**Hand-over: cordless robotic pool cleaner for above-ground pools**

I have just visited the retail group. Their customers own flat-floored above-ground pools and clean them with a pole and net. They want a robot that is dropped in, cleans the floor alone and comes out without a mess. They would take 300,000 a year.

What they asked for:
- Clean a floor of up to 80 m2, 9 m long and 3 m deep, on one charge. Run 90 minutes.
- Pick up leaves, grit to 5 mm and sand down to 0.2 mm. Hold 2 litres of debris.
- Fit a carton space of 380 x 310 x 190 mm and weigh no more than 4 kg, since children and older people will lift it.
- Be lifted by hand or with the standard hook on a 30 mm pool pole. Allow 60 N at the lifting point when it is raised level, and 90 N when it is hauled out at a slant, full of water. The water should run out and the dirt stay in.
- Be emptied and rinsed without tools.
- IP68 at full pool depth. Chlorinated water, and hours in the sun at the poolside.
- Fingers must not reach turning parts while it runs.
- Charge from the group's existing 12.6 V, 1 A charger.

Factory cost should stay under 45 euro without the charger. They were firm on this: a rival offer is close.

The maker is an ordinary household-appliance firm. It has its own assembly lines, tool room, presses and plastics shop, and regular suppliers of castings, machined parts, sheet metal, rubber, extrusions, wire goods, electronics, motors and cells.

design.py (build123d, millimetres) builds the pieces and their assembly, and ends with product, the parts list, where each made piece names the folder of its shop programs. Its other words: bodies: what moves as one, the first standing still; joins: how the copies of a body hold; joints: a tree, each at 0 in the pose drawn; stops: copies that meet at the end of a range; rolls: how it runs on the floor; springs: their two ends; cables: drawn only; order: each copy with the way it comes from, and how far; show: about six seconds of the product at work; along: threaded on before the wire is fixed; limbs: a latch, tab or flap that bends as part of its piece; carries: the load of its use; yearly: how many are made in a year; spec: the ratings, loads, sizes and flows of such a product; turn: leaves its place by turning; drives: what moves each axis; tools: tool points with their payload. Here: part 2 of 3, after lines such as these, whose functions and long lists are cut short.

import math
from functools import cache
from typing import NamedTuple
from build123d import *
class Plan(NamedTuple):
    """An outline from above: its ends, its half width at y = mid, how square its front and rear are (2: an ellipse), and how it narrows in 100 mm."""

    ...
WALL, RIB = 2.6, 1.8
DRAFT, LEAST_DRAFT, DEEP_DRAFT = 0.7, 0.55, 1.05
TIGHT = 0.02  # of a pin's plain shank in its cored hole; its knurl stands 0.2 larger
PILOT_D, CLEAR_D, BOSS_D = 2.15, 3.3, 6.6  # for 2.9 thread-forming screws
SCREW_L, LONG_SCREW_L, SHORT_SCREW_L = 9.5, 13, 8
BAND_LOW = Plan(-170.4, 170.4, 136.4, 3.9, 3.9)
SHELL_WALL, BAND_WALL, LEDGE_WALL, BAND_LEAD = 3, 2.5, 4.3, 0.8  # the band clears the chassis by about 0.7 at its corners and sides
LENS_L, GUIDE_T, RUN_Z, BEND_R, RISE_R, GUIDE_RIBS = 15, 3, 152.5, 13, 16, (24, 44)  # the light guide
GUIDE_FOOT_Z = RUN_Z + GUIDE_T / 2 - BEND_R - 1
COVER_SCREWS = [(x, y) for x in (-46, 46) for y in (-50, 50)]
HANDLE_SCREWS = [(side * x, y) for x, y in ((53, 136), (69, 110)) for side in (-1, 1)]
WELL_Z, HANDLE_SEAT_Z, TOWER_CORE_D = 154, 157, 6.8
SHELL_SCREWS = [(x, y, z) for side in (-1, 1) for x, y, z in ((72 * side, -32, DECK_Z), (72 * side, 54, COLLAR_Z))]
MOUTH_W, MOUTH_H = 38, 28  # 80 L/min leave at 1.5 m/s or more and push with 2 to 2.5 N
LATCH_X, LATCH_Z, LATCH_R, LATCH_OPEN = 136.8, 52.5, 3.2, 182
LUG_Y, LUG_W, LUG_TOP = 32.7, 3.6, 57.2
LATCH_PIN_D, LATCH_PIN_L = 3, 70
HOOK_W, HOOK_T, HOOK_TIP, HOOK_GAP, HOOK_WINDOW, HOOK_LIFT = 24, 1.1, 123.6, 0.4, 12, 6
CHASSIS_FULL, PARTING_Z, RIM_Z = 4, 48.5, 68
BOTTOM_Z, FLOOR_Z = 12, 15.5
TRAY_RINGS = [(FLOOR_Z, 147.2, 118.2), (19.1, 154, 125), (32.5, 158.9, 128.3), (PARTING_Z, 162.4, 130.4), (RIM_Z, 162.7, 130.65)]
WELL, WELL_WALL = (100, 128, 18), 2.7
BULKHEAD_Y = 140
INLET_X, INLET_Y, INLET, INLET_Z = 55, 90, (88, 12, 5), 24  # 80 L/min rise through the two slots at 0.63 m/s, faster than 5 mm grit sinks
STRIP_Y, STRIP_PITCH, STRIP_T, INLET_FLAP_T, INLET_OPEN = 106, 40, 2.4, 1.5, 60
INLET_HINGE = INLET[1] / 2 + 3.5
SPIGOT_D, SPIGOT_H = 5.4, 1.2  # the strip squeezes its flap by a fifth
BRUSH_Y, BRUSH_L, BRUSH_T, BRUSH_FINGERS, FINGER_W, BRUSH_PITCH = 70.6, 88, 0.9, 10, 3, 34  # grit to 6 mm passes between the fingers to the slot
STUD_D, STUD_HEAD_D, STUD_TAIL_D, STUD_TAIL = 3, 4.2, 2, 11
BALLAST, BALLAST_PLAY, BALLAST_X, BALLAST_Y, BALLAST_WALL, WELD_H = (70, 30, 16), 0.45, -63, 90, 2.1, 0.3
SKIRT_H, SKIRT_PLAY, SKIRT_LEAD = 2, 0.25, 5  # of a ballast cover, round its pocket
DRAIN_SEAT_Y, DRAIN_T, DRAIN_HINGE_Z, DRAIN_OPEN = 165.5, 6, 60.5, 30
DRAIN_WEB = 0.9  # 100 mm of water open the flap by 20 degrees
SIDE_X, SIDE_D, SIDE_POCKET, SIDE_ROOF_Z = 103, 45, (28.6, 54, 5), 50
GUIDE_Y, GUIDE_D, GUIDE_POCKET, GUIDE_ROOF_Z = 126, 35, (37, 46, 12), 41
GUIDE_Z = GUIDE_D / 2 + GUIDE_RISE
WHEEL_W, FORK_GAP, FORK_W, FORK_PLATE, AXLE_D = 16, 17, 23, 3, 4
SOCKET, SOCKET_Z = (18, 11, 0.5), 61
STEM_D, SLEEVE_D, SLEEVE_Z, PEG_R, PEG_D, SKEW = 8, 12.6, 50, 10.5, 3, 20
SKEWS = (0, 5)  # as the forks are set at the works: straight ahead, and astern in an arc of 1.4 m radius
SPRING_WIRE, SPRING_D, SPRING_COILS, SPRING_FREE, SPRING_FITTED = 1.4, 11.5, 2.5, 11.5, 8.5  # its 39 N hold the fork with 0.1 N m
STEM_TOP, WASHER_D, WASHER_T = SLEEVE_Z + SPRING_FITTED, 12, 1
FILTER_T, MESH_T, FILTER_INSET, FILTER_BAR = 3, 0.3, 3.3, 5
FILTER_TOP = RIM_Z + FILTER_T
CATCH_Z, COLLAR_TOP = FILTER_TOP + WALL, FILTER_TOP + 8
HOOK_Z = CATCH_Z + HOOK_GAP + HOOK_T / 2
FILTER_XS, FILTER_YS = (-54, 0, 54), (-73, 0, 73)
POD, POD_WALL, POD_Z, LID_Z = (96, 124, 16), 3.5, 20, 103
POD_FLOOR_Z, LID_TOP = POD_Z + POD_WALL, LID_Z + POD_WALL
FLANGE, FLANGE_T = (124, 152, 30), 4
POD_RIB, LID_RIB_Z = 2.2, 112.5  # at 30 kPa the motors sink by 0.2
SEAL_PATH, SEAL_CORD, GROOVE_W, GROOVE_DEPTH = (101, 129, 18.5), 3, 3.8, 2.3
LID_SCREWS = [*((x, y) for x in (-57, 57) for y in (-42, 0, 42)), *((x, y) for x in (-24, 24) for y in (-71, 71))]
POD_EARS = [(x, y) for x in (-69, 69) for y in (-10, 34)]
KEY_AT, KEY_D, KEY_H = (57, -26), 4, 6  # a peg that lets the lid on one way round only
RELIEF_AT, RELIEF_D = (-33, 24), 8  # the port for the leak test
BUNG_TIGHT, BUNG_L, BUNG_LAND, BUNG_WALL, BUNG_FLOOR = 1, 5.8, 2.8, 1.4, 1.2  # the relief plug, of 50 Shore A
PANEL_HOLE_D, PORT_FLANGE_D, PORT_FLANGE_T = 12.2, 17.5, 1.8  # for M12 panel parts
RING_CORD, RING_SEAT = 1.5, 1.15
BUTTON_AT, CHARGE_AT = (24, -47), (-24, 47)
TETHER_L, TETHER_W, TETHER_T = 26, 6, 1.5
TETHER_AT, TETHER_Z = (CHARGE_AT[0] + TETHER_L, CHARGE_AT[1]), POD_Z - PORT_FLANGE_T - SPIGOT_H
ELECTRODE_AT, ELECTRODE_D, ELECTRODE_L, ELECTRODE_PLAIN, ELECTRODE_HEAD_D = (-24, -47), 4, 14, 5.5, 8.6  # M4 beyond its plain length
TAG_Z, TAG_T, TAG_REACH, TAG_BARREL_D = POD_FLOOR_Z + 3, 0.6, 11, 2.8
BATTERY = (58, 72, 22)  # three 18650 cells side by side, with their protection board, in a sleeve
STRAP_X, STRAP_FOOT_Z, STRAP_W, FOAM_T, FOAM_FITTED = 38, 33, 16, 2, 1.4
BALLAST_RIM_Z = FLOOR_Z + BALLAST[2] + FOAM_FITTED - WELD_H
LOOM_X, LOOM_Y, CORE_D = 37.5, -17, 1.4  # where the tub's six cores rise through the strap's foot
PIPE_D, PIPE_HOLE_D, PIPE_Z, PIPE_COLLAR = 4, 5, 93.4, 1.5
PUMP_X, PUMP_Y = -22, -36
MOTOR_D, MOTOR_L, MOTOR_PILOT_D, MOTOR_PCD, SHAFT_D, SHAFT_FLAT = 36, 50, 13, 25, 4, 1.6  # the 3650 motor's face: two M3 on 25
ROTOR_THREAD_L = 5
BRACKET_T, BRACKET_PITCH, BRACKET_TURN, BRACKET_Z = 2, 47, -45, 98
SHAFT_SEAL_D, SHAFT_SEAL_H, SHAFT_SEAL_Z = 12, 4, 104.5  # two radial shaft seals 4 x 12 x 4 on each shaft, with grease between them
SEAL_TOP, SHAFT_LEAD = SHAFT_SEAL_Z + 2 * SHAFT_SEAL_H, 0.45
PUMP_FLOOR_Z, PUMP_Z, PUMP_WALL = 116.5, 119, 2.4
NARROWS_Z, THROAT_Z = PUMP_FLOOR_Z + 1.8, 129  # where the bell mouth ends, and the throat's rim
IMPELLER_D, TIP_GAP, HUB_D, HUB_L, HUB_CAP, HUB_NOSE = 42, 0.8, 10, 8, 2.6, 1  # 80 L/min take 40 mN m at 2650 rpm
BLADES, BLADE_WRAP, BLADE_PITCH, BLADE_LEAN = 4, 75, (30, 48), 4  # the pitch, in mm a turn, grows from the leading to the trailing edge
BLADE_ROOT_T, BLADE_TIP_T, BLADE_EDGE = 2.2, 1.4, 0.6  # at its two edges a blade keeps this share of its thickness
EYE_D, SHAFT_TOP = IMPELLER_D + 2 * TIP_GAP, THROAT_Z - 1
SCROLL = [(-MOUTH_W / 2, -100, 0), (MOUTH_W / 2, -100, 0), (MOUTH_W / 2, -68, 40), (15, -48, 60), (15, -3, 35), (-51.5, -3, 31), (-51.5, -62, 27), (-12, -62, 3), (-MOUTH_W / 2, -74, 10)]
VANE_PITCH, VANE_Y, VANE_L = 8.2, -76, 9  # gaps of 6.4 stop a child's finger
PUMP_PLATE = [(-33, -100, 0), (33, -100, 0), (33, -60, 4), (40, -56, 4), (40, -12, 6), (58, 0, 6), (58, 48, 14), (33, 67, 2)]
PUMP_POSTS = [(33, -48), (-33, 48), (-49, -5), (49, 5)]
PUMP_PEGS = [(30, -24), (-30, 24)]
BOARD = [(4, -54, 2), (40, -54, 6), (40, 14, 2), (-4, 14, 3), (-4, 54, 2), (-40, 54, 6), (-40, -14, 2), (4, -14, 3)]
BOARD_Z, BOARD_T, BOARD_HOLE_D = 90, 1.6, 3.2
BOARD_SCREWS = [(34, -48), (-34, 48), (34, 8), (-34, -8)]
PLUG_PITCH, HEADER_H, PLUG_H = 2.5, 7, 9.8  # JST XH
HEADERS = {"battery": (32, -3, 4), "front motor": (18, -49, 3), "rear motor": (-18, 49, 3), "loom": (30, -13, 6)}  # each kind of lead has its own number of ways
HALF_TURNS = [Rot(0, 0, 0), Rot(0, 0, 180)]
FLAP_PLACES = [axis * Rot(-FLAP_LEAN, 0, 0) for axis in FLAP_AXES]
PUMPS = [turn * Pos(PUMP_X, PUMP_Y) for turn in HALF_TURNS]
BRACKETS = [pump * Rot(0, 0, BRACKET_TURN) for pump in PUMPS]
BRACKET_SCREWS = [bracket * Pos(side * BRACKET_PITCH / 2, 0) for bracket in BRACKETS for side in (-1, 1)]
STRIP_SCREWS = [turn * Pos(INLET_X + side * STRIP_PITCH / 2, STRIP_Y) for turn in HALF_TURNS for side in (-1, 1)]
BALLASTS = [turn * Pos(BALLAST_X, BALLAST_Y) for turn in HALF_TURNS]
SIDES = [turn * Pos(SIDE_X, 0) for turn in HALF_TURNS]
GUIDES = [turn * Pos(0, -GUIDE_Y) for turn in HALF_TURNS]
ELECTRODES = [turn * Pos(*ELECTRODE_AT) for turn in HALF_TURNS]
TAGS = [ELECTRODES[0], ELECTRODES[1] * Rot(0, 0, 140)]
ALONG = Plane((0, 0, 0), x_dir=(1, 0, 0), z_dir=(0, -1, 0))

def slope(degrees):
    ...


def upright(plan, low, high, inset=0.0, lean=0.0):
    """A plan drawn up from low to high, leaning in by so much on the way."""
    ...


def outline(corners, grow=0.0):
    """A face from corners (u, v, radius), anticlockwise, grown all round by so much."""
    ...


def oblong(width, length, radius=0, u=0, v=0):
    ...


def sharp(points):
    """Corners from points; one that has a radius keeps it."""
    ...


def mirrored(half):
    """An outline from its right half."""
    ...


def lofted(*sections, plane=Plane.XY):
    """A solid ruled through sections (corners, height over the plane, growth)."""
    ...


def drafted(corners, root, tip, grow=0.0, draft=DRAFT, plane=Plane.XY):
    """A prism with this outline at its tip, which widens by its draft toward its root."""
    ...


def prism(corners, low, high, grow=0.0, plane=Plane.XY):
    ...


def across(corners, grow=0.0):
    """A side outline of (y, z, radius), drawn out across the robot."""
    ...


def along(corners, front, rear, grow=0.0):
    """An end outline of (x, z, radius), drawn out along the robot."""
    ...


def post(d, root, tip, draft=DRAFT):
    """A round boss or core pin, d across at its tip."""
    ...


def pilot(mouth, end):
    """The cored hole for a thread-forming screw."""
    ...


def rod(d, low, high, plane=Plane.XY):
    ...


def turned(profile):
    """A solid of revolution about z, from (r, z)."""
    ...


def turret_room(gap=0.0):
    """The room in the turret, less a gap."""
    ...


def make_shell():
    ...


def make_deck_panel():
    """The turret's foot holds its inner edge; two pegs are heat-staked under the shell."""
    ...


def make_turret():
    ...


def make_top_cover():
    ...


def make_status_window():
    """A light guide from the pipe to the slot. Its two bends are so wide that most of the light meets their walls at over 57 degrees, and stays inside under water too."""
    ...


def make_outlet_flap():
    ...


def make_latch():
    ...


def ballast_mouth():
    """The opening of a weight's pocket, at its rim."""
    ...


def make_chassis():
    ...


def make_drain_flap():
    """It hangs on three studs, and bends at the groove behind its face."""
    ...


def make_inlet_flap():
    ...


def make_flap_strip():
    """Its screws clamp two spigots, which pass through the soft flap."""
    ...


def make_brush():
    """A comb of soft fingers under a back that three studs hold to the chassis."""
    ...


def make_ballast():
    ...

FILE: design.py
def make_ballast_cover():
    """It is welded onto its pocket by ultrasound, and keeps the steel dry. A skirt round the pocket locates it, and it sinks clear of the weight as its ridge melts; z = 0 is its underside."""
    mouth, middle, skirt = ballast_mouth(), BALLAST_WALL / 2, BALLAST_WALL + SKIRT_PLAY
    with BuildPart() as cover:
        add(drafted(mouth, -SKIRT_H, STRIP_T, skirt + RIB))
        add(drafted(mouth, -SKIRT_H - 1, 0, skirt, SKIRT_LEAD), mode=Mode.SUBTRACT)
        add(lofted((mouth, -WELD_H, middle + 0.15), (mouth, 0.3, middle + 0.6)) - lofted((mouth, -WELD_H, middle - 0.15), (mouth, 0.3, middle - 0.6)))
    return cover.part


# ---------------------------------------------------------------- Wheels
def wheel(d):
    """A crowned rim on a ribbed web, about z."""
    r, w, bore = d / 2, WHEEL_W / 2, AXLE_D / 2 + 0.15
    half = sharp([(bore + 0.1, w + 0.2), (4.6, w + 0.2), (4.8, 1.1, 0.8), (r - 2.7, 1.1, 0.8), (r - 2.5, w), (r - 0.15, w, 1.2)])
    with BuildPart() as body:
        with BuildSketch(Plane.XZ):
            add(outline([(bore, 0, 0), *((a, -b, radius) for a, b, radius in half), (r, 0, 0), *half[::-1]]))
        revolve(axis=Axis.Z)
        with PolarLocations((r + 2) / 2, 6):
            add(lofted(*((oblong(r - 4.4, 1.3), z, grow) for z, grow in ((1 - w, 0), (0, 0.1), (w - 1, 0)))))
    return body.part


def make_side_wheel():
    return wheel(SIDE_D)


def make_guide_wheel():
    return wheel(GUIDE_D)


def two_sided(points, half):
    """An end outline drawn out both ways along y, with draft from the middle."""
    return lofted(*((sharp(points), y, -abs(y) * slope(0.6)) for y in (-half, 0, half)), plane=ALONG)


def fork(axle, roof):
    """Two cheeks under a plate, and the holes for an axle at that height."""
    inner, outer, under = FORK_GAP / 2, FORK_W / 2, roof - FORK_PLATE
    section = mirrored([(inner, under, 1), (inner, axle - 8), (outer, axle - 8), (outer, under, 0.8), (outer + 2, under), (outer + 2, roof)])
    side = mirrored([(6.6, axle - 7, 7), (12, under), (12, roof + 1)])
    return (two_sided(section, 13) & across(side)).cut(*axle_holes(axle))


def axle_holes(axle):
    return [Pos(0, 0, axle) * rod(AXLE_D - TIGHT, start, start + 14, Plane.YZ) for start in (6, -20)]


def make_side_fork():
    outer, inner = SOCKET[0] / 2 - 0.1, SOCKET[0] / 2 - 1.8
    leg = [(inner - 0.3, SIDE_ROOF_Z - 1), (outer, SIDE_ROOF_Z - 1), (outer, SOCKET_Z + 0.1), (outer + 0.8, SOCKET_Z + 0.1), (outer + 0.8, SOCKET_Z + 0.8), (outer - 0.6, SOCKET_Z + 4), (inner, SOCKET_Z + 4)]
    with BuildPart() as side_fork:
        add(fork(SIDE_D / 2, SIDE_ROOF_Z))
        with Locations(*HALF_TURNS):
            add(two_sided(leg, SOCKET[1] / 2 - 0.3))
    return side_fork.part


def make_guide_fork():
    """It is turned by hand, as far as its peg's slot allows; a spring on its stem draws its plate against the chassis, and holds it there."""
    r = STEM_D / 2
    with BuildPart() as guide_fork:
        add(fork(GUIDE_Z, GUIDE_ROOF_Z))
        add(turned([(0, GUIDE_ROOF_Z - 1), (r, GUIDE_ROOF_Z - 1), (r, STEM_TOP - 0.3), (r - 0.3, STEM_TOP), (0, STEM_TOP)]))
        add(pilot(STEM_TOP, GUIDE_ROOF_Z), mode=Mode.SUBTRACT)
        with Locations((PEG_R, 0)):
            add(rod(PEG_D, GUIDE_ROOF_Z - 1, GUIDE_ROOF_Z + 5))
    return guide_fork.part


def make_fork_spring():
    with BuildPart() as spring:
        with BuildSketch():
            Circle(SPRING_D / 2)
            Circle(SPRING_D / 2 - SPRING_WIRE, mode=Mode.SUBTRACT)
        extrude(amount=SPRING_FITTED)
    return spring.part


def headed_profile(d, length, head_d, head_h):
    """A pin's half section: the shank up z from the head's bearing face."""
    return [(0, -head_h), (head_d / 2 - 0.5, -head_h), (head_d / 2, 0.5 - head_h), (head_d / 2, 0), (d / 2, 0), (d / 2, length - 0.5), (d / 2 - 0.3, length), (0, length)]


AXLE_PROFILE = headed_profile(AXLE_D, FORK_W + 0.3, 7, 1.5)
LATCH_PIN_PROFILE = headed_profile(LATCH_PIN_D, LATCH_PIN_L, 3.8, 1)
ELECTRODE_PROFILE = headed_profile(ELECTRODE_D, ELECTRODE_L, ELECTRODE_HEAD_D, 1.5)


def make_latch_pin():
    with BuildPart() as pin:
        add(turned(LATCH_PIN_PROFILE))
    return pin.part


def make_axle():
    with BuildPart() as axle:
        add(turned(AXLE_PROFILE))
    return axle.part


# ---------------------------------------------------------------- Filter
def within_bulkheads(inset, low, high, lean=0.0):
    """The tray's top outline between the bulkheads, set in by so much."""
    _, length, width = TRAY_RINGS[-1]
    ends = lofted((oblong(400, 2 * BULKHEAD_Y - 2), low - 1, -inset), (oblong(400, 2 * BULKHEAD_Y - 2), high + 1, -inset - lean))
    return upright(Plan(-length, length, width, CHASSIS_FULL, CHASSIS_FULL), low, high, inset, lean) & ends


def make_filter_mesh():
    with BuildPart() as mesh:
        add(within_bulkheads(3.6, RIM_Z, RIM_Z + MESH_T))
        add(prism(oblong(*WELL), RIM_Z - 1, FILTER_TOP, 4), mode=Mode.SUBTRACT)
    return mesh.part


def filter_lattice():
    """The filter's frame, before the mesh is sunk into its underside."""
    with BuildPart() as frame:
        add(upright(BAND_LOW, RIM_Z, FILTER_TOP, FILTER_INSET, 0.06))
        bars = [*(oblong(FILTER_BAR, 300, 0, x, 0) for x in FILTER_XS), *(oblong(300, FILTER_BAR, 0, 0, y) for y in FILTER_YS), oblong(WELL[0] + 16, WELL[1] + 16, WELL[2] + 8)]
        add(within_bulkheads(7.5, RIM_Z - 1, FILTER_TOP + 1, -0.1).cut(*(drafted(bar, RIM_Z - 2, FILTER_TOP + 2, 0, 1) for bar in bars)), mode=Mode.SUBTRACT)
        # a lip in the tray, stiffeners, and a collar that the pod holds down on the well
        add(within_bulkheads(0.7, RIM_Z - 4, RIM_Z + 1, -0.1) - within_bulkheads(2.6, RIM_Z - 5, RIM_Z + 2, 0.14))
        ribs = [oblong(RIB, 2 * BULKHEAD_Y - 4), *(oblong(236, RIB, 0, 0, y) for y in FILTER_YS), *(oblong(190, RIB, 0, 0, side * (BULKHEAD_Y - 2)) for side in (-1, 1))]
        add([drafted(rib, FILTER_TOP - 1, COLLAR_TOP - 1) for rib in ribs])
        add(drafted(oblong(*WELL), FILTER_TOP - 1, COLLAR_TOP, 3))
        add(drafted(oblong(*WELL), COLLAR_TOP + 1, RIM_Z - 1, 0.6), mode=Mode.SUBTRACT)
        # windows that let the water down to the drains
        with Locations(*HALF_TURNS), GridLocations(46, 1, 3, 1):
            add(drafted(oblong(41, 14, 4, 0, BULKHEAD_Y + 10), FILTER_TOP + 1, RIM_Z - 1), mode=Mode.SUBTRACT)
    return frame.part


def make_filter_frame():
    with BuildPart() as frame:
        add(filter_lattice())
        add(make_filter_mesh(), mode=Mode.SUBTRACT)
    return frame.part


# ---------------------------------------------------------------- Pod
def tub_body(wall=0.0):
    return drafted(oblong(*POD), LID_Z + wall, POD_Z + wall, -wall, 1)


def make_pod_tub():
    with BuildPart() as tub:
        add(tub_body())
        fillet(tub.faces().sort_by(Axis.Z)[0].edges(), 2)
        add(drafted(oblong(*FLANGE), LID_Z, LID_Z - FLANGE_T, -0.1, 1))
        with Locations(*LID_SCREWS):
            add(post(BOSS_D, LID_Z - 1, LID_Z - 11))
            add(pilot(LID_Z + 1, LID_Z - 12), mode=Mode.SUBTRACT)
        # ribs that keep the filter from lifting with the flow
        for side in (-1, 1):
            add([drafted(rib, LID_Z - 1, COLLAR_TOP) for rib in (oblong(WELL[0] + 6, POD_RIB, 0, 0, side * 21), oblong(POD_RIB, WELL[1] + 6, 0, side * 12, 0))])
        add(tub_body(POD_WALL), mode=Mode.SUBTRACT)
        with BuildSketch(Plane.XY.offset(LID_Z)):
            add(outline(oblong(*SEAL_PATH), GROOVE_W / 2))
            add(outline(oblong(*SEAL_PATH), -GROOVE_W / 2), mode=Mode.SUBTRACT)
        extrude(amount=-GROOVE_DEPTH, mode=Mode.SUBTRACT)
        # the battery's cradle, and its strap's bosses
        with GridLocations(BATTERY[0] + 0.8 + RIB, 1, 2, 1):
            add(drafted(oblong(RIB, 64), POD_FLOOR_Z - 1, POD_FLOOR_Z + 8))
        with GridLocations(1, BATTERY[1] + 0.8 + RIB, 1, 2):
            add(drafted(oblong(24, RIB), POD_FLOOR_Z - 1, POD_FLOOR_Z + 8))
        with GridLocations(2 * STRAP_X, 1, 2, 1):
            add(post(BOSS_D, POD_FLOOR_Z - 1, STRAP_FOOT_Z))
            add(pilot(STRAP_FOOT_Z + 1, POD_FLOOR_Z + 0.5), mode=Mode.SUBTRACT)
        with Locations(KEY_AT):
            add(turned([(0, LID_Z - 1), (KEY_D / 2, LID_Z - 1), (KEY_D / 2 - 0.06, LID_Z + KEY_H - 2), (KEY_D / 2 - 0.8, LID_Z + KEY_H), (0, LID_Z + KEY_H)]))
        # a blind boss, whose spigot passes through the eye of the socket cap's tether
        with Locations(TETHER_AT):
            add([post(BOSS_D, POD_FLOOR_Z - 1, TETHER_Z + SHORT_SCREW_L + 2.2), post(BOSS_D + 1.4, POD_Z + 1, TETHER_Z + SPIGOT_H), post(SPIGOT_D, POD_Z, TETHER_Z)])
            add(pilot(TETHER_Z - 1, TETHER_Z + SHORT_SCREW_L), mode=Mode.SUBTRACT)
        add(post(SPIGOT_D - 1, POD_Z + 1, TETHER_Z))  # the stub of its sprue
        # each hole in the floor has a seat for an O-ring
        with Locations(BUTTON_AT, CHARGE_AT):
            add([rod(PANEL_HOLE_D, POD_Z, POD_FLOOR_Z), rod(15.7, POD_Z, POD_Z + RING_SEAT)], mode=Mode.SUBTRACT)
        with Locations(*ELECTRODES):
            add(post(8.4, POD_FLOOR_Z - 1, TAG_Z))
            add([post(ELECTRODE_D - 0.05, POD_Z + RING_SEAT, TAG_Z, 0.3), rod(ELECTRODE_D + 3.7, POD_Z, POD_Z + RING_SEAT)], mode=Mode.SUBTRACT)
    return tub.part


def make_pod_seal():
    path = outline(oblong(*SEAL_PATH)).outer_wire()
    with BuildPart() as seal:
        with BuildSketch(Plane(path @ 0, z_dir=path % 0)):
            Circle(SEAL_CORD / 2)
        sweep(path=path)
    return seal.part


def make_pod_lid():
    with BuildPart() as lid:
        with BuildSketch(Plane.XY.offset(LID_Z)):
            RectangleRounded(*FLANGE)
            with Locations(*((x - math.copysign(5, x), y) for x, y in POD_EARS)):
                SlotCenterToCenter(10, 12)
            with Locations(*LID_SCREWS, *POD_EARS):
                Circle(CLEAR_D / 2, mode=Mode.SUBTRACT)
        extrude(amount=POD_WALL)
        add([Pos(*KEY_AT) * post(KEY_D + 0.3, LID_Z, LID_TOP), Pos(*RELIEF_AT) * post(RELIEF_D, LID_TOP, LID_Z)], mode=Mode.SUBTRACT)
        # a spigot in the tub, and ribs against the water's pressure
        add(drafted(oblong(*POD), LID_Z + 1, LID_Z - 2.8, 0.9 - POD_WALL, 4) - drafted(oblong(*POD), LID_Z - 3, LID_Z + 2, -0.8 - POD_WALL))
        add([drafted(oblong(POD_RIB, 132, 0, x, 0), LID_TOP - 1, LID_RIB_Z) for x in (PUMP_X, 0, -PUMP_X)])
        add([drafted(oblong(104, POD_RIB, 0, 0, k * PUMP_Y / 3), LID_TOP - 1, LID_RIB_Z) for k in (-3, -1, 1, 3)])
        # each motor's bracket bears on a ring with two wings; over it lie the two shaft seals, 0.2 tight in their bore and all but flush with its mouth
        with Locations(*BRACKETS):
            add([post(SHAFT_SEAL_D + 6, LID_TOP - 1, SEAL_TOP + 0.6), post(MOTOR_PILOT_D + 4, LID_Z + 1, BRACKET_Z + BRACKET_T), drafted(oblong(POD_RIB, 25), LID_Z + 1, BRACKET_Z + BRACKET_T)])
            seat, mouth, spigot = SHAFT_SEAL_D / 2 - 0.14, SEAL_TOP - 0.4, MOTOR_PILOT_D / 2 + 0.05
            motor_seat = [(0, BRACKET_Z + 1), (spigot + 0.9, BRACKET_Z + 1), (spigot, BRACKET_Z + 2.5), (spigot, LID_Z - 0.5), (2.75, LID_Z - 0.5)]
            seal_seat = [(2.75, SHAFT_SEAL_Z), (seat, SHAFT_SEAL_Z), (seat + (mouth - SHAFT_SEAL_Z) * slope(LEAST_DRAFT), mouth), (seat + 0.8, mouth + 2), (0, mouth + 2)]
            add(turned(motor_seat + seal_seat), mode=Mode.SUBTRACT)
        with Locations(*BRACKET_SCREWS):
            add([post(BOSS_D, LID_Z + 1, BRACKET_Z + BRACKET_T), post(BOSS_D - 0.4, LID_TOP - 1, BRACKET_Z + SCREW_L + 2.7)])
            add(pilot(BRACKET_Z, BRACKET_Z + SCREW_L + 0.7), mode=Mode.SUBTRACT)
        with Locations(*BOARD_SCREWS):
            add(post(BOSS_D - 0.4, LID_Z + 1, BOARD_Z + BOARD_T))
            add(pilot(BOARD_Z, LID_Z), mode=Mode.SUBTRACT)
        with Locations(*PUMP_POSTS):
            add(post(BOSS_D, LID_TOP - 1, PUMP_FLOOR_Z))
            add(pilot(PUMP_FLOOR_Z + 1, LID_TOP), mode=Mode.SUBTRACT)
        add(post(10.5, LID_TOP - 1, LID_RIB_Z))
        add([post(PIPE_D + 0.1, LID_RIB_Z, LID_Z, LEAST_DRAFT), rod(PIPE_D + 2.4, LID_RIB_Z - 2.1, LID_RIB_Z)], mode=Mode.SUBTRACT)
    return lid.part


def make_light_pipe():
    """It tapers both ways from its collar, so that no parting line crosses its O-ring; the pump floor keeps it down, and the light guide's foot rests on its end."""
    with BuildPart() as pipe:
        add(rod(2 * PIPE_D, LID_RIB_Z, LID_RIB_Z + PIPE_COLLAR))
        add([post(PIPE_D - 0.35, LID_RIB_Z, PIPE_Z, LEAST_DRAFT), post(PIPE_D - 0.6, LID_RIB_Z + PIPE_COLLAR, GUIDE_FOOT_Z, LEAST_DRAFT)])
    return pipe.part


def make_relief_plug():
    """A bung, hollow past the lid's bore: the pool's water seats it, it stays in a hot pod, and about 1 bar from a venting cell drives it out. z = 0 bears on the lid."""
    r, floor = (RELIEF_D + BUNG_TIGHT) / 2, BUNG_FLOOR - BUNG_L
    outside = [(0, -BUNG_L), (r - 0.7, -BUNG_L), (r, -BUNG_LAND), (r, 0), (r + 2, 0), (r + 2, 1.5)]
    hollow = [(r - BUNG_WALL + 0.05, 1.5), (r - BUNG_WALL, floor + 0.5), (r - BUNG_WALL - 0.4, floor), (0, floor)]
    with BuildPart() as bung:
        add(turned(outside + hollow))
    return bung.part


def make_motor_bracket():
    with BuildPart() as bracket:
        with BuildSketch():
            add(outline(BRACKET_OUTLINE))
            Circle(MOTOR_PILOT_D / 2 + 0.05, mode=Mode.SUBTRACT)
            with GridLocations(MOTOR_PCD, 1, 2, 1):
                Circle(CLEAR_D / 2, mode=Mode.SUBTRACT)
            with GridLocations(BRACKET_PITCH, 1, 2, 1):
                Circle(CLEAR_D / 2, mode=Mode.SUBTRACT)
        extrude(amount=BRACKET_T)
    return bracket.part


BRACKET_OUTLINE = [(-28.5, -3.8, 4), (0, -14, 20), (28.5, -3.8, 4), (28.5, 3.8, 4), (0, 14, 20), (-28.5, 3.8, 4)]


def strap_arch(grow=0.0):
    top, inner = POD_FLOOR_Z + BATTERY[2] + FOAM_FITTED, BATTERY[0] / 2 + 1.5
    return along([(inner + 0.4, STRAP_FOOT_Z - 1, 0), (inner, top, 1), (-inner, top, 1), (-inner - 0.4, STRAP_FOOT_Z - 1, 0)], -STRAP_W, STRAP_W, grow)


def make_battery_strap():
    with BuildPart() as strap:
        add(strap_arch(STRIP_T))
        add(prism(oblong(2 * STRAP_X + 9, 2 * STRAP_W), STRAP_FOOT_Z, STRAP_FOOT_Z + STRIP_T))
        add(drafted(oblong(2 * STRAP_X + 8.4, STRAP_W, 3), STRAP_FOOT_Z, STRAP_FOOT_Z + 17), mode=Mode.INTERSECT)
        add(strap_arch(), mode=Mode.SUBTRACT)
        with GridLocations(2 * STRAP_X, 1, 2, 1):
            add(rod(CLEAR_D, STRAP_FOOT_Z, STRAP_FOOT_Z + 4), mode=Mode.SUBTRACT)
        # a finger on one foot; with the tub's wall it makes an eye for the loom
        add(drafted(oblong(10.4, 15.5, 1, LOOM_X - 1.4, LOOM_Y + 3.6), STRAP_FOOT_Z, STRAP_FOOT_Z + STRIP_T))
        add(prism(oblong(14, CORE_D + 0.8, 0.5, LOOM_X + 2.5, LOOM_Y), STRAP_FOOT_Z, STRAP_FOOT_Z + STRIP_T), mode=Mode.SUBTRACT)
    return strap.part


FOAM_OUTLINE = oblong(BATTERY[0] - 8, STRAP_W - 1, 2)


def make_battery_pad():
    with BuildPart() as pad:
        with BuildSketch():
            add(outline(FOAM_OUTLINE))
        extrude(amount=FOAM_T)
    return pad.part


def make_electrode():
    with BuildPart() as electrode:
        add(turned(ELECTRODE_PROFILE))
    return electrode.part


def make_socket_cap():
    """A hollow bung, 0.5 tight in the socket, with a tab to pull it by and a tether that is screwed to the pod; z = 0 bears on the socket's flange."""
    with BuildPart() as cap:
        with BuildSketch():
            Circle(8)
            with Locations((-7, 0)):
                RectangleRounded(14, 7, 3)
        extrude(amount=-2.4)
        with BuildSketch():
            Rectangle(TETHER_L, TETHER_W, align=(Align.MIN, Align.CENTER))
            with Locations((TETHER_L, 0)):
                Circle(WASHER_D / 2)
                Circle(SPIGOT_D / 2 + 0.1, mode=Mode.SUBTRACT)
        extrude(amount=-TETHER_T)
        add(turned([(2.7, -0.5), (4.25, -0.5), (4.25, 3.5), (3.8, 4.5), (2.7, 4.5)]))
    return cap.part


def make_control_board():
    with BuildPart() as board:
        with BuildSketch():
            add(outline(BOARD))
            with Locations(*BOARD_SCREWS):
                Circle(BOARD_HOLE_D / 2, mode=Mode.SUBTRACT)
        extrude(amount=BOARD_T)
    return board.part


# ---------------------------------------------------------------- Pumps
def pump_plate(low, high):
    return prism([*PUMP_PLATE, *((-x, -y, r) for x, y, r in PUMP_PLATE)], low, high)


def scrolls(grow=0.0, low=PUMP_Z - 1):
    """The two scrolls with their ducts, each toward its own end."""
    return [turn * drafted(SCROLL, low, PUMP_Z + MOUTH_H + grow, grow, 1) for turn in HALF_TURNS]


def vanes():
    """Four in each duct: they straighten the jet, and keep fingers from the impeller."""
    return [turn * drafted(oblong(RIB, VANE_L, 0.8, k * VANE_PITCH, VANE_Y), PUMP_Z + MOUTH_H + 1, PUMP_Z, 0, LEAST_DRAFT) for turn in HALF_TURNS for k in (-1.5, -0.5, 0.5, 1.5)]


def make_pump_floor():
    """Each impeller runs in a throat that rises from a bell mouth into its scroll."""
    eye = EYE_D / 2
    bell_mouth = [(0, PUMP_FLOOR_Z), (eye + 1.8, PUMP_FLOOR_Z), (eye + 0.5, PUMP_FLOOR_Z + 0.6), (eye, NARROWS_Z), (eye + (THROAT_Z - NARROWS_Z) * slope(LEAST_DRAFT), THROAT_Z), (0, THROAT_Z)]
    with BuildPart() as floor:
        add(pump_plate(PUMP_FLOOR_Z, PUMP_Z))
        add(turret_room(0.4), mode=Mode.INTERSECT)
        with Locations(*PUMPS):
            add(post(EYE_D + 2 * RIB, PUMP_Z - 1, THROAT_Z))
            add(turned(bell_mouth), mode=Mode.SUBTRACT)
        with Locations(*PUMP_POSTS):
            add(post(BOSS_D + 3.6, PUMP_FLOOR_Z + 1, PUMP_FLOOR_Z - 2))
            add([post(BOSS_D + 0.2, PUMP_FLOOR_Z - 3, PUMP_FLOOR_Z, 8), rod(CLEAR_D, PUMP_FLOOR_Z, PUMP_Z)], mode=Mode.SUBTRACT)
        with Locations(*PUMP_PEGS):
            add(post(STUD_D - 0.4, PUMP_Z - 1, PUMP_Z + 3, 2))
        collar = LID_RIB_Z + PIPE_COLLAR + 0.1
        add(post(PIPE_HOLE_D + 3.6, PUMP_FLOOR_Z + 1, collar))
        add(post(PIPE_HOLE_D, collar, PUMP_Z), mode=Mode.SUBTRACT)
    return floor.part


def make_pump_casing():
    with BuildPart() as casing:
        add(pump_plate(PUMP_Z, PUMP_Z + PUMP_WALL))
        add(scrolls(PUMP_WALL - 0.2, PUMP_Z + 1))
        add(turret_room(0.4), mode=Mode.INTERSECT)
        add(scrolls(), mode=Mode.SUBTRACT)
        add(vanes())
        # saddles that keep the light guide up in the turret's ribs
        add([drafted(oblong(8, RIB, 0, 0, y), PUMP_Z + MOUTH_H + 1, RUN_Z - 0.15) for y in GUIDE_RIBS])
        with BuildSketch(Plane.XY.offset(PUMP_Z)):
            with Locations(*PUMP_POSTS):
                Circle(CLEAR_D / 2)
            with Locations(*PUMP_PEGS):
                Circle(STUD_D / 2)
            Circle(PIPE_HOLE_D / 2)
        extrude(amount=PUMP_WALL, mode=Mode.SUBTRACT)
    return casing.part


def blade_loft(section):
    """A solid through radial sections along a blade, from its leading edge; section(share, rise) gives (r, z) about the blade's middle, which has risen so far over the hub's end."""
    (first, last), wires = BLADE_PITCH, []
    for k in range(7):
        share = k / 6
        rise = HUB_NOSE + (first + (last - first) * share / 2) * share * BLADE_WRAP / 360
        place = Rot(0, 0, share * BLADE_WRAP) * Pos(0, 0, rise - HUB_L) * Rot(BLADE_LEAN, 0, 0)
        wires.append(place * Wire.make_polygon([(r, 0, z) for r, z in section(share, rise)]))
    return Solid.make_loft(wires)


def blade_section(share, rise):
    """A tapered blade on a low foot, which gives the hub its draft under the blade."""
    full = BLADE_EDGE + (1 - BLADE_EDGE) * 4 * share * (1 - share)
    root, tip, foot, reach = full * BLADE_ROOT_T / 2, full * BLADE_TIP_T / 2, HUB_D / 2 + 0.4, IMPELLER_D / 2 + 0.5
    return [(foot - 1.5, -rise - 1), (foot, -rise - 1), (foot + (rise + 1) * slope(DEEP_DRAFT), -root), (reach, -tip), (reach, tip), (foot - 1.5, root)]


def make_impeller():
    """Screw blades that lift the water through the pump floor's throat, and clear each other from above; it turns clockwise from above. z = 0 bears on the shaft's end."""
    with BuildPart() as impeller:
        with PolarLocations(0, BLADES):
            add(blade_loft(blade_section))
        add(post(HUB_D, -HUB_L, HUB_CAP))
        add(rod(IMPELLER_D, -HUB_L, HUB_CAP), mode=Mode.INTERSECT)
        bore = post(SHAFT_D + 0.08, -HUB_L, 0, LEAST_DRAFT) & drafted(oblong(6, 6, 0, SHAFT_FLAT - 3, 0), -HUB_L, 0, 0.04, LEAST_DRAFT)
        add([bore, post(SHAFT_D - 0.2, -HUB_L - 0.2, 0.8 - HUB_L, 30), rod(2.3, 0, HUB_CAP)], mode=Mode.SUBTRACT)
    return impeller.part


# ---------------------------------------------------------------- Bought parts
def make_motor_stator():
    """Its mounting face lies on z = 0."""
    with BuildPart() as stator:
        add(rod(MOTOR_D, -MOTOR_L, 0))
        chamfer(stator.edges().filter_by(GeomType.CIRCLE), 0.8)
        add(rod(MOTOR_PILOT_D, 0, 4))
        add(rod(SHAFT_D + 0.1, 3 - MOTOR_L, 5), mode=Mode.SUBTRACT)
        add(rod(16.6, 8 - MOTOR_L, -8), mode=Mode.SUBTRACT)
        with GridLocations(MOTOR_PCD, 1, 2, 1):
            add(rod(3, -6, 0), mode=Mode.SUBTRACT)
        with Locations(Rot(0, 0, -BRACKET_TURN) * Pos(MOTOR_D / 2, 0, 8 - MOTOR_L)):
            Box(4, 10, 4)
    return stator.part


def make_motor_rotor():
    """Its polished shaft has a 20 degree lead-in for the seals, and its flat runs out in a ramp."""
    r, top = SHAFT_D / 2, SHAFT_TOP - BRACKET_Z
    flat = [(SHAFT_FLAT, top - HUB_L - 0.5), (r + 0.4, top - HUB_L - 2.7), (r + 0.4, top), (SHAFT_FLAT, top)]
    with BuildPart() as rotor:
        add(turned([(0, 3.1 - MOTOR_L), (r, 3.1 - MOTOR_L), (r, top - SHAFT_LEAD / slope(20)), (r - SHAFT_LEAD, top), (0, top)]))
        add(rod(16, 8.1 - MOTOR_L, -8.1))
        add([along(sharp(flat), -r, r), rod(2, top - ROTOR_THREAD_L, top)], mode=Mode.SUBTRACT)
    return rotor.part


def make_shaft_seal():
    r, bore, h = SHAFT_SEAL_D / 2, SHAFT_D / 2, SHAFT_SEAL_H
    with BuildPart() as seal:
        add(turned([(bore + 0.6, 0), (r - 0.3, 0), (r, 0.4), (r, h), (r - 1.1, h), (r - 1.1, 1.1), (bore + 1.6, 1.1), (bore + 1.6, h - 0.4), (bore + 0.5, h - 0.4), (bore, h - 1.2)]))
    return seal.part


def make_battery():
    with BuildPart() as pack:
        Box(*BATTERY, align=(Align.CENTER, Align.CENTER, Align.MIN))
        fillet(pack.edges().filter_by(Axis.Y), 4)
    return pack.part

def panel_unit(bore, depth):
    """A flange on z = 0, an M12 barrel above it, and two tags."""
    with BuildPart() as unit:
        add([rod(PORT_FLANGE_D, -PORT_FLANGE_T, 0), rod(12, 0, 14)])
        add(rod(bore, -2, depth), mode=Mode.SUBTRACT)
        with Locations((0, 0, 16)), GridLocations(2 * PLUG_PITCH, 1, 2, 1):
            Box(0.6, 2.4, 4)
    return unit.part


def make_button_body():
    return panel_unit(9.2, 4.2)


def make_button_plunger():
    with BuildPart() as plunger:
        add(rod(9, -3.2, 3))
        fillet(plunger.faces().sort_by(Axis.Z)[0].edges(), 0.8)
    return plunger.part


def make_charge_socket():
    with BuildPart() as socket:
        add(panel_unit(8, 7))
        with GridLocations(3.2, 1, 2, 1):
            add(rod(1.5, 1, 7))
    return socket.part


def make_panel_nut():
    with BuildPart() as nut:
        with BuildSketch():
            RegularPolygon(7, 6, major_radius=False)
            Circle(6, mode=Mode.SUBTRACT)
        extrude(amount=2.5)
    return nut.part


def header(ways):
    """It hangs under the board from z = 0."""
    with BuildPart() as shroud:
        add(prism(oblong(ways * PLUG_PITCH + 2.4, 5.75), -HEADER_H, 0))
        add(prism(oblong(ways * PLUG_PITCH + 0.9, 4.1), -HEADER_H, -2), mode=Mode.SUBTRACT)
        with GridLocations((ways - 1) * PLUG_PITCH, 1, 2, 1):
            add(prism(oblong(1.2, 2, 0, 0, 2), -HEADER_H, -3), mode=Mode.SUBTRACT)
    return shroud.part


def plug(ways):
    """Its two ribs, at the outer ways, fit no header of another size."""
    with BuildPart() as housing:
        add(prism(oblong(ways * PLUG_PITCH + 0.7, 4.13), -PLUG_H, -2))
        with GridLocations((ways - 1) * PLUG_PITCH, 1, 2, 1):
            add(prism(oblong(1, 1.4, 0, 0, 2.1), -PLUG_H, -3.2))
        add(prism(oblong(ways * PLUG_PITCH + 2.3, 4.13), -PLUG_H, 0.9 - PLUG_H))
    return housing.part


def make_header_3():
    return header(3)


def make_header_4():
    return header(4)


def make_header_6():
    return header(6)


def make_plug_3():
    return plug(3)


def make_plug_4():
    return plug(4)


def make_plug_6():
    return plug(6)


def pan_screw(d, length, head_d, head_h, point):
    with BuildPart() as screw:
        tip = d / 10 if point > 1 else d * 0.38
        add(turned([(0, -length), (tip, -length), (d / 2, point - length), (d / 2, 0), (head_d / 2, 0), (head_d / 2, head_h / 2), (head_d / 3, head_h), (0, head_h)]))
        with BuildSketch(Plane.XY.offset(head_h)):
            Rectangle(d, d / 4)
            Rectangle(d / 4, d)
        extrude(amount=-head_h * 0.6, mode=Mode.SUBTRACT)
    return screw.part


def make_screw():
    return pan_screw(2.9, SCREW_L, 5.5, 2.4, 2.3)


def make_long_screw():
    return pan_screw(2.9, LONG_SCREW_L, 5.5, 2.4, 2.3)


def make_short_screw():
    return pan_screw(2.9, SHORT_SCREW_L, 5.5, 2.4, 2.3)


def make_motor_screw():
    return pan_screw(3, 6, 5.6, 2.4, 0.36)


def make_impeller_screw():
    return pan_screw(2, 6, 4, 1.6, 0.24)


def flat_ring(bore, outside, thickness):
    with BuildPart() as washer:
        with BuildSketch():
            Circle(outside / 2)
            Circle(bore / 2, mode=Mode.SUBTRACT)
        extrude(amount=thickness)
    return washer.part


def make_stem_washer():
    return flat_ring(3.2, WASHER_D, WASHER_T)


def make_electrode_nut():
    with BuildPart() as nut:
        with BuildSketch():
            RegularPolygon(3.5, 6, major_radius=False)
        extrude(amount=3.2)
        add(turned([(0, 3.2), (3.3, 3.2), (2.8, 5), (0, 5)]))
        add(rod(ELECTRODE_D, 0, 5), mode=Mode.SUBTRACT)
    return nut.part


def make_electrode_tag():
    """A ring terminal, with its crimp barrel toward +x."""
    with BuildPart() as tag:
        with BuildSketch():
            Circle(3.6)
            Rectangle(TAG_REACH - 1, 2, align=(Align.MIN, Align.CENTER))
            Circle(2.15, mode=Mode.SUBTRACT)
        extrude(amount=TAG_T)
        add(Pos(0, 0, TAG_BARREL_D / 2 + 0.05) * rod(TAG_BARREL_D, TAG_REACH - 4.5, TAG_REACH, Plane.YZ))
    return tag.part


def o_ring(bore, cord):
    with BuildPart() as o:
        Torus((bore + cord) / 2, cord / 2)
    return o.part


def make_port_ring():
    return o_ring(12, RING_CORD)


def make_small_ring():
    return o_ring(4, RING_CORD)


# ---------------------------------------------------------------- Assembly
DOWN = Rot(180, 0, 0)
ON_X = Rot(0, 90, 0)
SIDE_AXLES = [side * Pos(0, 0, SIDE_D / 2) for side in SIDES]
FORKS = [guide * Rot(0, 0, skew) for guide, skew in zip(GUIDES, SKEWS)]
GUIDE_AXLES = [place * Pos(0, 0, GUIDE_Z) for place in FORKS]
MOTORS = [bracket * Pos(0, 0, BRACKET_Z) for bracket in BRACKETS]
PORTS = [Pos(*at, POD_Z) for at in (BUTTON_AT, CHARGE_AT)]
SOCKETS = {ways: [Pos(x, y, BOARD_Z) for x, y, count in HEADERS.values() if count == ways] for ways in (3, 4, 6)}

if __name__ == "__main__":
    screw = make_screw()
    outlet_flap = make_outlet_flap()
    latch = make_latch()
    latch_pin = make_latch_pin()
    drain_flap = make_drain_flap()
    inlet_flap = make_inlet_flap()
    flap_strip = make_flap_strip()
    brush = make_brush()
    ballast = make_ballast()
    ballast_cover = make_ballast_cover()
    pad = make_battery_pad()
    side_fork = make_side_fork()
    guide_fork = make_guide_fork()
    side_wheel = make_side_wheel()
    guide_wheel = make_guide_wheel()
    axle = make_axle()
    stator = make_motor_stator()
    rotor = make_motor_rotor()
    bracket = make_motor_bracket()
    shaft_seal = make_shaft_seal()
    impeller = make_impeller()
    electrode = make_electrode()
    long_screw = make_long_screw()
    short_screw = make_short_screw()
    motor_screw = make_motor_screw()
    impeller_screw = make_impeller_screw()
    port_ring = make_port_ring()
    small_ring = make_small_ring()
    stem_washer = make_stem_washer()
    fork_spring = make_fork_spring()
    electrode_tag = make_electrode_tag()
    electrode_nut = make_electrode_nut()
    panel_nut = make_panel_nut()
    header_3 = make_header_3()
    plug_3 = make_plug_3()
    assembly = Compound(children=[
        Location() * make_chassis(),  # Chassis-1
        *[turn * latch for turn in HALF_TURNS],  # Latch
        *[turn * Pos(LATCH_X, LUG_Y + LUG_W / 2, LATCH_Z) * Rot(90, 0, 0) * latch_pin for turn in HALF_TURNS],  # Latch pin
        *[turn * drain_flap for turn in HALF_TURNS],  # Drain flap
        *[turn * Pos(INLET_X, INLET_Y, INLET_Z) * inlet_flap for turn in HALF_TURNS],  # Inlet flap
        *[turn * Pos(INLET_X, STRIP_Y, INLET_Z + SPIGOT_H) * flap_strip for turn in HALF_TURNS],  # Flap strip
        *[at * Pos(0, 0, INLET_Z + SPIGOT_H + STRIP_T) * long_screw for at in STRIP_SCREWS],  # Strip screw
        *[turn * Pos(INLET_X, BRUSH_Y) * brush for turn in HALF_TURNS],  # Brush
        *[at * Pos(0, 0, FLOOR_Z + BALLAST[2] / 2) * ballast for at in BALLASTS],  # Ballast
        *[at * Pos(0, 0, FLOOR_Z + BALLAST[2]) * pad for at in BALLASTS],  # Ballast pad
        *[at * Pos(0, 0, BALLAST_RIM_Z + WELD_H) * ballast_cover for at in BALLASTS],  # Ballast cover
        *[at * side_fork for at in SIDES],  # Side fork
        *[at * guide_fork for at in FORKS],  # Guide fork
        *[at * Pos(0, 0, SLEEVE_Z) * fork_spring for at in GUIDES],  # Fork spring
        *[at * Pos(0, 0, STEM_TOP) * stem_washer for at in GUIDES],  # Stem washer
        *[at * Pos(0, 0, STEM_TOP + WASHER_T) * screw for at in GUIDES],  # Stem screw
        *[at * ON_X * side_wheel for at in SIDE_AXLES],  # Side wheel
        *[at * ON_X * guide_wheel for at in GUIDE_AXLES],  # Guide wheel
        *[at * Pos(FORK_W / 2, 0) * Rot(0, -90, 0) * axle for at in SIDE_AXLES + GUIDE_AXLES],  # Axle
        Location() * make_filter_frame(),  # Filter frame-1
        Location() * make_filter_mesh(),  # Filter mesh-1
        Location() * make_shell(),  # Shell-1
        Location() * make_deck_panel(),  # Deck panel-1
        Location() * make_turret(),  # Turret-1
        Location() * make_top_cover(),  # Top cover-1
        Location() * make_status_window(),  # Status window-1
        *[at * outlet_flap for at in FLAP_PLACES],  # Outlet flap
        *[Pos(x, y, WELL_Z) * DOWN * screw for x, y in COVER_SCREWS],  # Cover screw
        *[Pos(x, y, HANDLE_SEAT_Z) * DOWN * short_screw for x, y in HANDLE_SCREWS],  # Handle screw
        *[Pos(x, y, z - SHELL_WALL) * DOWN * long_screw for x, y, z in SHELL_SCREWS],  # Shell screw
        *[Pos(x, y, LID_Z) * DOWN * long_screw for x, y in POD_EARS],  # Pod screw
        Location() * make_pod_tub(),  # Pod tub-1
        Pos(0, 0, LID_Z - GROOVE_DEPTH / 2) * make_pod_seal(),  # Pod seal-1
        Location() * make_pod_lid(),  # Pod lid-1
        *[Pos(x, y, LID_TOP) * long_screw for x, y in LID_SCREWS],  # Lid screw
        PORTS[0] * make_button_body(),  # Button body-1
        PORTS[0] * make_button_plunger(),  # Button plunger-1
        PORTS[1] * make_charge_socket(),  # Charge socket-1
        PORTS[1] * Pos(0, 0, -PORT_FLANGE_T) * make_socket_cap(),  # Socket cap-1
        Pos(*TETHER_AT, TETHER_Z - WASHER_T) * stem_washer,  # Tether washer-1
        Pos(*TETHER_AT, TETHER_Z - WASHER_T) * DOWN * short_screw,  # Tether screw-1
        Pos(*RELIEF_AT, LID_TOP) * make_relief_plug(),  # Relief plug-1
        *[at * Pos(0, 0, RING_SEAT / 2) * port_ring for at in PORTS],  # Port ring
        *[at * Pos(0, 0, POD_WALL) * panel_nut for at in PORTS],  # Panel nut
        *[at * Pos(0, 0, POD_Z) * electrode for at in ELECTRODES],  # Electrode
        *[at * Pos(0, 0, POD_Z + RING_SEAT / 2) * small_ring for at in ELECTRODES],  # Electrode ring
        *[at * Pos(0, 0, TAG_Z) * electrode_tag for at in TAGS],  # Electrode tag
        *[at * Pos(0, 0, TAG_Z + TAG_T) * electrode_nut for at in ELECTRODES],  # Electrode nut
        Pos(0, 0, POD_FLOOR_Z) * make_battery(),  # Battery-1
        Pos(0, 0, POD_FLOOR_Z + BATTERY[2]) * pad,  # Battery pad-1
        Location() * make_battery_strap(),  # Battery strap-1
        *[Pos(x, 0, STRAP_FOOT_Z + STRIP_T) * screw for x in (-STRAP_X, STRAP_X)],  # Strap screw
        *[at * stator for at in MOTORS],  # Motor stator
        *[at * rotor for at in MOTORS],  # Motor rotor
        *[at * bracket for at in MOTORS],  # Motor bracket
        *[at * Pos(side * MOTOR_PCD / 2, 0, BRACKET_T) * motor_screw for at in MOTORS for side in (-1, 1)],  # Motor screw
        *[at * Pos(0, 0, BRACKET_Z) * DOWN * screw for at in BRACKET_SCREWS],  # Bracket screw
        *[at * Pos(0, 0, SHAFT_SEAL_Z + k * SHAFT_SEAL_H) * shaft_seal for k in (0, 1) for at in PUMPS],  # Shaft seal
        Location() * make_light_pipe(),  # Light pipe-1
        Pos(0, 0, LID_RIB_Z - 1.05) * small_ring,  # Pipe ring-1
        Pos(0, 0, BOARD_Z) * make_control_board(),  # Control board-1
        *[Pos(x, y, BOARD_Z) * DOWN * screw for x, y in BOARD_SCREWS],  # Board screw
        *[at * header_3 for at in SOCKETS[3]],  # Three-way header
        SOCKETS[4][0] * make_header_4(),  # Four-way header-1
        SOCKETS[6][0] * make_header_6(),  # Six-way header-1
        *[at * plug_3 for at in SOCKETS[3]],  # Three-way plug
        SOCKETS[4][0] * make_plug_4(),  # Four-way plug-1
        SOCKETS[6][0] * make_plug_6(),  # Six-way plug-1
        Location() * make_pump_floor(),  # Pump floor-1
        Location() * make_pump_casing(),  # Pump casing-1
        *[Pos(x, y, PUMP_Z + PUMP_WALL) * long_screw for x, y in PUMP_POSTS],  # Casing screw
        *[at * Pos(0, 0, SHAFT_TOP) * impeller for at in BRACKETS],  # Impeller
        *[at * Pos(0, 0, SHAFT_TOP + HUB_CAP) * impeller_screw for at in BRACKETS],  # Impeller screw
    ])


# ---------------------------------------------------------------- Product
def copies(name, count):
    return [f"{name}-{k + 1}" for k in range(count)]


def made(name, material, finish, **more):
    return {name: {"folder": name.lower().replace(" ", "_"), "material": material, "finish": finish, **more}}


def stainless(names, size, **more):
    return {name: {"bought": size, "material": "stainless steel 316", "finish": "stainless steel", **more} for name in names}


def tapped(d, pitch, start, end, male=False):
    return {"male": male, "d": d, "pitch": pitch, "from": start, "to": end}


def put(names, way, travel):
    return {"put": [names] if isinstance(names, str) else names, "from": way, "travel": travel}


def spot(place, x=0, y=0, z=0):
    return [round(v, 2) for v in (place * Pos(x, y, z)).position]


def hinge(name, on, at, axis, **more):
    return {"name": name, "type": "hinge", "on": on, "moves": name, "at": at, "axis": axis, **more}


def slide(name, on, at, axis, travel, **more):
    return {**hinge(name, on, at, axis, range=[0, travel], **more), "type": "slide"}


def limb(name, copy, box, root, axis, swing):
    return {"name": name, "of": copy, "box": box, "at": root, "axis": axis, "range": [0, swing]}


def flow(place, start, end, opened, bore):
    return {"of": "water", "bar": 0.02, "in": spot(place, *start), "out": spot(place, *end), "open": opened, "bore": bore}


def core(colour, *route):
    """An insulated core inside the pod, through points (place, heading)."""
    return {"d": CORE_D, "finish": f"{colour} plastic", "through": [["upper body", list(at), way] for at, way in route]}


def leads(header_name, colours, route, ends):
    """Cores from a plug, as a ribbon along a route of (place, heading), then each along its own end."""
    x, y, ways = HEADERS[header_name]
    shared = [((x, y, BOARD_Z - PLUG_H), BELOW, PLUG_PITCH), *((at, way, CORE_D + 0.05) for at, way in route)]
    return [core(colour, *(([round(at[0] + (k - (ways - 1) / 2) * pitch, 2), *at[1:]], way) for at, way, pitch in shared), *end) for k, (colour, end) in enumerate(zip(colours, ends))]


def fold(x, y, z, way):
    """A ribbon that runs along y at height z turns down at y, and runs back 10 lower."""
    return [((x, y - 5 * way, z), [0, way, 0]), ((x, y, z - 5), BELOW), ((x, y - 5 * way, z - 10), [0, -way, 0])]


def opposite(route):
    """A route, half a turn round the pod."""
    return [([-x, -y, z], [-u, -v, w]) for (x, y, z), (u, v, w) in route]


ABOVE, BELOW, RIGHT, LEFT, AHEAD, BEHIND = [0, 0, 1], [0, 0, -1], [1, 0, 0], [-1, 0, 0], [0, -1, 0], [0, 1, 0]
ENDS = (("front", 1, 1), ("rear", 2, -1))
SIDE_NAMES = (("near", 1, 1), ("far", 2, -1))
BLACK, GLOSS_BLACK = "#2a2a2c plastic", "#101012 plastic"
MOTOR = "brushless motor 3650, 12 V 20 W, 3000 rpm, 45 mN m, sensorless, with its two ball bearings"
BUTTON = "sealed push button 12 mm, IP68, momentary, 36 V 2 A"
HOOK_BOX = [[HOOK_TIP - 1, -HOOK_W / 2 - 1, CATCH_Z - 1], [LATCH_X - 0.6, HOOK_W / 2 + 1, HOOK_Z + HOOK_T]]
INLET_BOX, INLET_ROOT = [[-INLET[0], -INLET[1], -1], [INLET[0], INLET_HINGE, INLET_FLAP_T + 1]], (INLET_X, INLET_Y + INLET_HINGE, INLET_Z + INLET_FLAP_T)
DRAIN_BOX, DRAIN_ROOT = [[-60, -175, 40], [60, -160, DRAIN_HINGE_Z]], (0, DRAIN_WEB / 2 - DRAIN_SEAT_Y - DRAIN_T, DRAIN_HINGE_Z)
CAP_ROOT = (TETHER_L - WASHER_D / 2 - 2, 0, -PORT_FLANGE_T - TETHER_T / 2)
FORK_RANGES = {k: [-skew, SKEW - skew] for k, skew in enumerate(SKEWS, 1)}
AXLE_WAYS = {k: [math.cos(math.radians(skew)), math.sin(math.radians(skew)), 0] for k, skew in enumerate(SKEWS, 1)}
STATOR_THREADS = [tapped(3, 0.5, [x, 0, 0], [x, 0, -6]) for x in (-MOTOR_PCD / 2, MOTOR_PCD / 2)]
ROTOR_THREAD = [tapped(2, 0.4, [0, 0, SHAFT_TOP - BRACKET_Z], [0, 0, SHAFT_TOP - BRACKET_Z - ROTOR_THREAD_L])]
MOTOR_TAGS = {k: [spot(PUMPS[k - 1], MOTOR_D / 2 + 2, sign * shift, BRACKET_Z - MOTOR_L + 8) for shift in (-PLUG_PITCH, 0, PLUG_PITCH)] for _, k, sign in ENDS}
PANEL_THREAD = [tapped(12, 0.75, [0, 0, 0], [0, 0, 14], male=True)]
PLUGS = [("Three-way", 1), ("Three-way", 2), ("Four-way", 1), ("Six-way", 1)]
# Two ribbons come from the tub, each with 155 mm free, so that the lid can lie on its back beside it. Their folds are heat-set, and close again 15 or more under the seal.
LOOM_FOLDS = [((33, -20, 73), [0.35, -1, 0]), *fold(LOOM_X, -49, 73, -1), *fold(LOOM_X, 10, 63, 1), ((LOOM_X, LOOM_Y + 7, 53), AHEAD), ((LOOM_X, LOOM_Y, 46), BELOW), ((LOOM_X, LOOM_Y, STRAP_FOOT_Z), BELOW)]
BATTERY_FOLDS = [((29, 4, 73), [-0.35, 1, 0]), *fold(27, 16, 73, 1), *fold(27, -49, 63, -1), ((22, 7, 53), BEHIND), ((22, 14, POD_FLOOR_Z + BATTERY[2]), BELOW)]
TAG_ENDS = [spot(place, TAG_REACH, 0, TAG_Z + TAG_BARREL_D / 2) for place in TAGS]
PORT_ENDS = [[spot(port, x, 0, 18) for x in (-PLUG_PITCH, PLUG_PITCH)] for port in PORTS]
LOOM_ENDS = [
    *([((33, -7, z), BEHIND), ((33, 28, z), BEHIND), ((26, y, z + 11), [-1, 0.3, 0.5]), ((end[0] + 7, y + 5, 45), LEFT), (end, BELOW)] for z, y, end in zip((28.2, 26.6), (39, 40.6), PORT_ENDS[1][::-1])),
    [((33, -5, 25), BEHIND), ((33, 8, 25), BEHIND), ((37, 31, 27), BEHIND), (TAG_ENDS[1], [-0.77, 0.64, 0])],
    [((38, -24, 26), AHEAD), ((29, -38.5, 29), LEFT), ((8, -42, 29), [-1, -0.3, 0]), (TAG_ENDS[0], LEFT)],
    *([((x, -22, 28), AHEAD), ((x - 1, -30, 36), [-0.3, -0.4, 1]), ((end[0] + 4, -41, z), [-0.6, -0.8, 0]), (end, BELOW)] for x, z, end in zip((39.7, 41.1), (47, 45), PORT_ENDS[0])),
]
MOTOR_BEND = [((17, -43, 57), [-0.2, 1, -0.3])]
UPPER_BODY = [
    *("Shell-1", "Deck panel-1", "Turret-1", "Top cover-1", "Status window-1", "Pod tub-1", "Pod seal-1", "Pod lid-1", "Button body-1", "Charge socket-1", "Battery-1", "Battery pad-1"),
    *("Battery strap-1", "Light pipe-1", "Pipe ring-1", "Control board-1", "Pump floor-1", "Pump casing-1", *copies("Lid screw", len(LID_SCREWS))),
    *("Tether washer-1", "Tether screw-1", "Relief plug-1", *(f"{plug} {part}-{k}" for plug, k in PLUGS for part in ("header", "plug"))),
    *(copy for name in ("Port ring", "Panel nut", "Electrode", "Electrode ring", "Electrode tag", "Electrode nut", "Strap screw", "Motor stator", "Motor bracket") for copy in copies(name, 2)),
    *(copy for name in ("Cover screw", "Handle screw", "Shell screw", "Pod screw", "Motor screw", "Bracket screw", "Board screw", "Casing screw", "Shaft seal") for copy in copies(name, 4)),
]

product = {
    "name": "Cordless jet-driven pool floor cleaner",
    "yearly": 300000,
    "pieces": {
        **made("Chassis", "ABS", BLACK),
        **made("Shell", "ASA", "#f1f1f4 plastic"),
        **made("Deck panel", "ASA", "#26262a plastic", set=True),
        **made("Turret", "ASA", GLOSS_BLACK),
        **made("Top cover", "ASA", "#6c6c70 plastic"),
        **made("Status window", "PC", "clear"),
        **made("Outlet flap", "ASA", "#1fb9bd plastic"),
        **made("Latch", "PC-ABS", BLACK),
        **made("Latch pin", "stainless steel 316", "stainless steel"),
        **made("Drain flap", "silicone", "#303032 rubber"),
        **made("Inlet flap", "silicone", "#303032 rubber"),
        **made("Flap strip", "ABS", BLACK),
        **made("Brush", "TPE", "#303032 rubber"),
        **made("Ballast", "mild steel S235", "zinc steel"),
        **made("Ballast pad", "foam", "black foam", folder="battery_pad"),  # drawn at its free thickness; the cover squeezes it, and holds the weight still
        **made("Ballast cover", "ABS", BLACK),
        **made("Side fork", "acetal (POM)", BLACK),
        **made("Guide fork", "acetal (POM)", BLACK),
        **made("Fork spring", "stainless steel 316", "stainless steel"),
        **made("Side wheel", "acetal (POM)", BLACK),
        **made("Guide wheel", "acetal (POM)", BLACK),
        **made("Axle", "stainless steel 316", "stainless steel"),
        **made("Filter frame", "PP", "#55585c plastic"),
        **made("Filter mesh", "fabric", "white fabric"),  # polyester, 180 um
        **made("Pod tub", "PC-ABS V0", "#3a3c40 plastic"),
        **made("Pod lid", "PC-ABS V0", "#3a3c40 plastic"),
        **made("Pod seal", "silicone", "#c8502c rubber"),
        **made("Socket cap", "silicone", "#303032 rubber"),
        **made("Relief plug", "silicone", "#c8502c rubber"),
        **made("Electrode", "stainless steel 316", "stainless steel", threads=[tapped(ELECTRODE_D, 0.7, [0, 0, ELECTRODE_PLAIN], [0, 0, ELECTRODE_L], male=True)]),
        **made("Battery pad", "foam", "black foam"),  # drawn at its free thickness; the strap squeezes it by 30%
        **made("Battery strap", "PC-ABS V0", BLACK),
        **made("Motor bracket", "galvanised steel DX51D", "zinc steel"),
        **made("Light pipe", "PC", "clear"),
        **made("Control board", "FR4", "green"),
        **made("Pump floor", "ABS", BLACK),
        **made("Pump casing", "ABS", BLACK),
        **made("Impeller", "PP-GF30", "#d8d8d0 plastic"),
        "Motor stator": {"bought": MOTOR, "material": "aluminium 6061-T6", "finish": "aluminium", "grams": 175, "threads": STATOR_THREADS},
        "Motor rotor": {"bought": MOTOR, "material": "stainless steel 316", "finish": "stainless steel", "grams": 55, "threads": ROTOR_THREAD},
        "Shaft seal": {"bought": "radial shaft seal 4 x 12 x 4, FKM, stainless spring", "material": "rubber FKM", "finish": "#5a3828 rubber", "grams": 1},
        "Battery": {"bought": "lithium-ion pack 3S1P 18650, 10.8 V 2600 mAh, with protection board and thermistor", "finish": "blue plastic", "grams": 159},
        "Button body": {"bought": BUTTON, "material": "stainless steel 316", "finish": "stainless steel", "grams": 8, "threads": PANEL_THREAD},
        "Button plunger": {"bought": BUTTON, "material": "stainless steel 316", "finish": "stainless steel", "grams": 2},
        "Charge socket": {"bought": "potted two-pin charging socket M12, IP68, 12.6 V 1 A", "material": "PA6", "finish": BLACK, "grams": 6, "threads": PANEL_THREAD},
        "Panel nut": {"bought": "panel nut M12 x 0.75, 14 across flats", "material": "brass", "finish": "nickel", "grams": 1, "threads": [tapped(12, 0.75, [0, 0, 0], [0, 0, 2.5])]},
        **{
            f"{name}-way {part}": {"bought": f"JST XH {kind}, {ways} ways, 3 A", "material": "PA6", "finish": "white plastic", "grams": (ways + 1) / 10}
            for name, ways in (("Three", 3), ("Four", 4), ("Six", 6))
            for part, kind in (("header", "header"), ("plug", "crimp plug"))
        },
        "Port ring": {"bought": "ORING 12x1.5", "material": "rubber FKM"},
        "Pipe ring": {"bought": "ORING 4x1.5", "material": "rubber FKM"},
        "Electrode ring": {"bought": "ORING 4x1.5", "material": "rubber FKM"},
        "Electrode tag": {"bought": "crimp ring terminal M4, uninsulated, for 0.5 mm2", "material": "copper", "finish": "tin", "grams": 0.4},
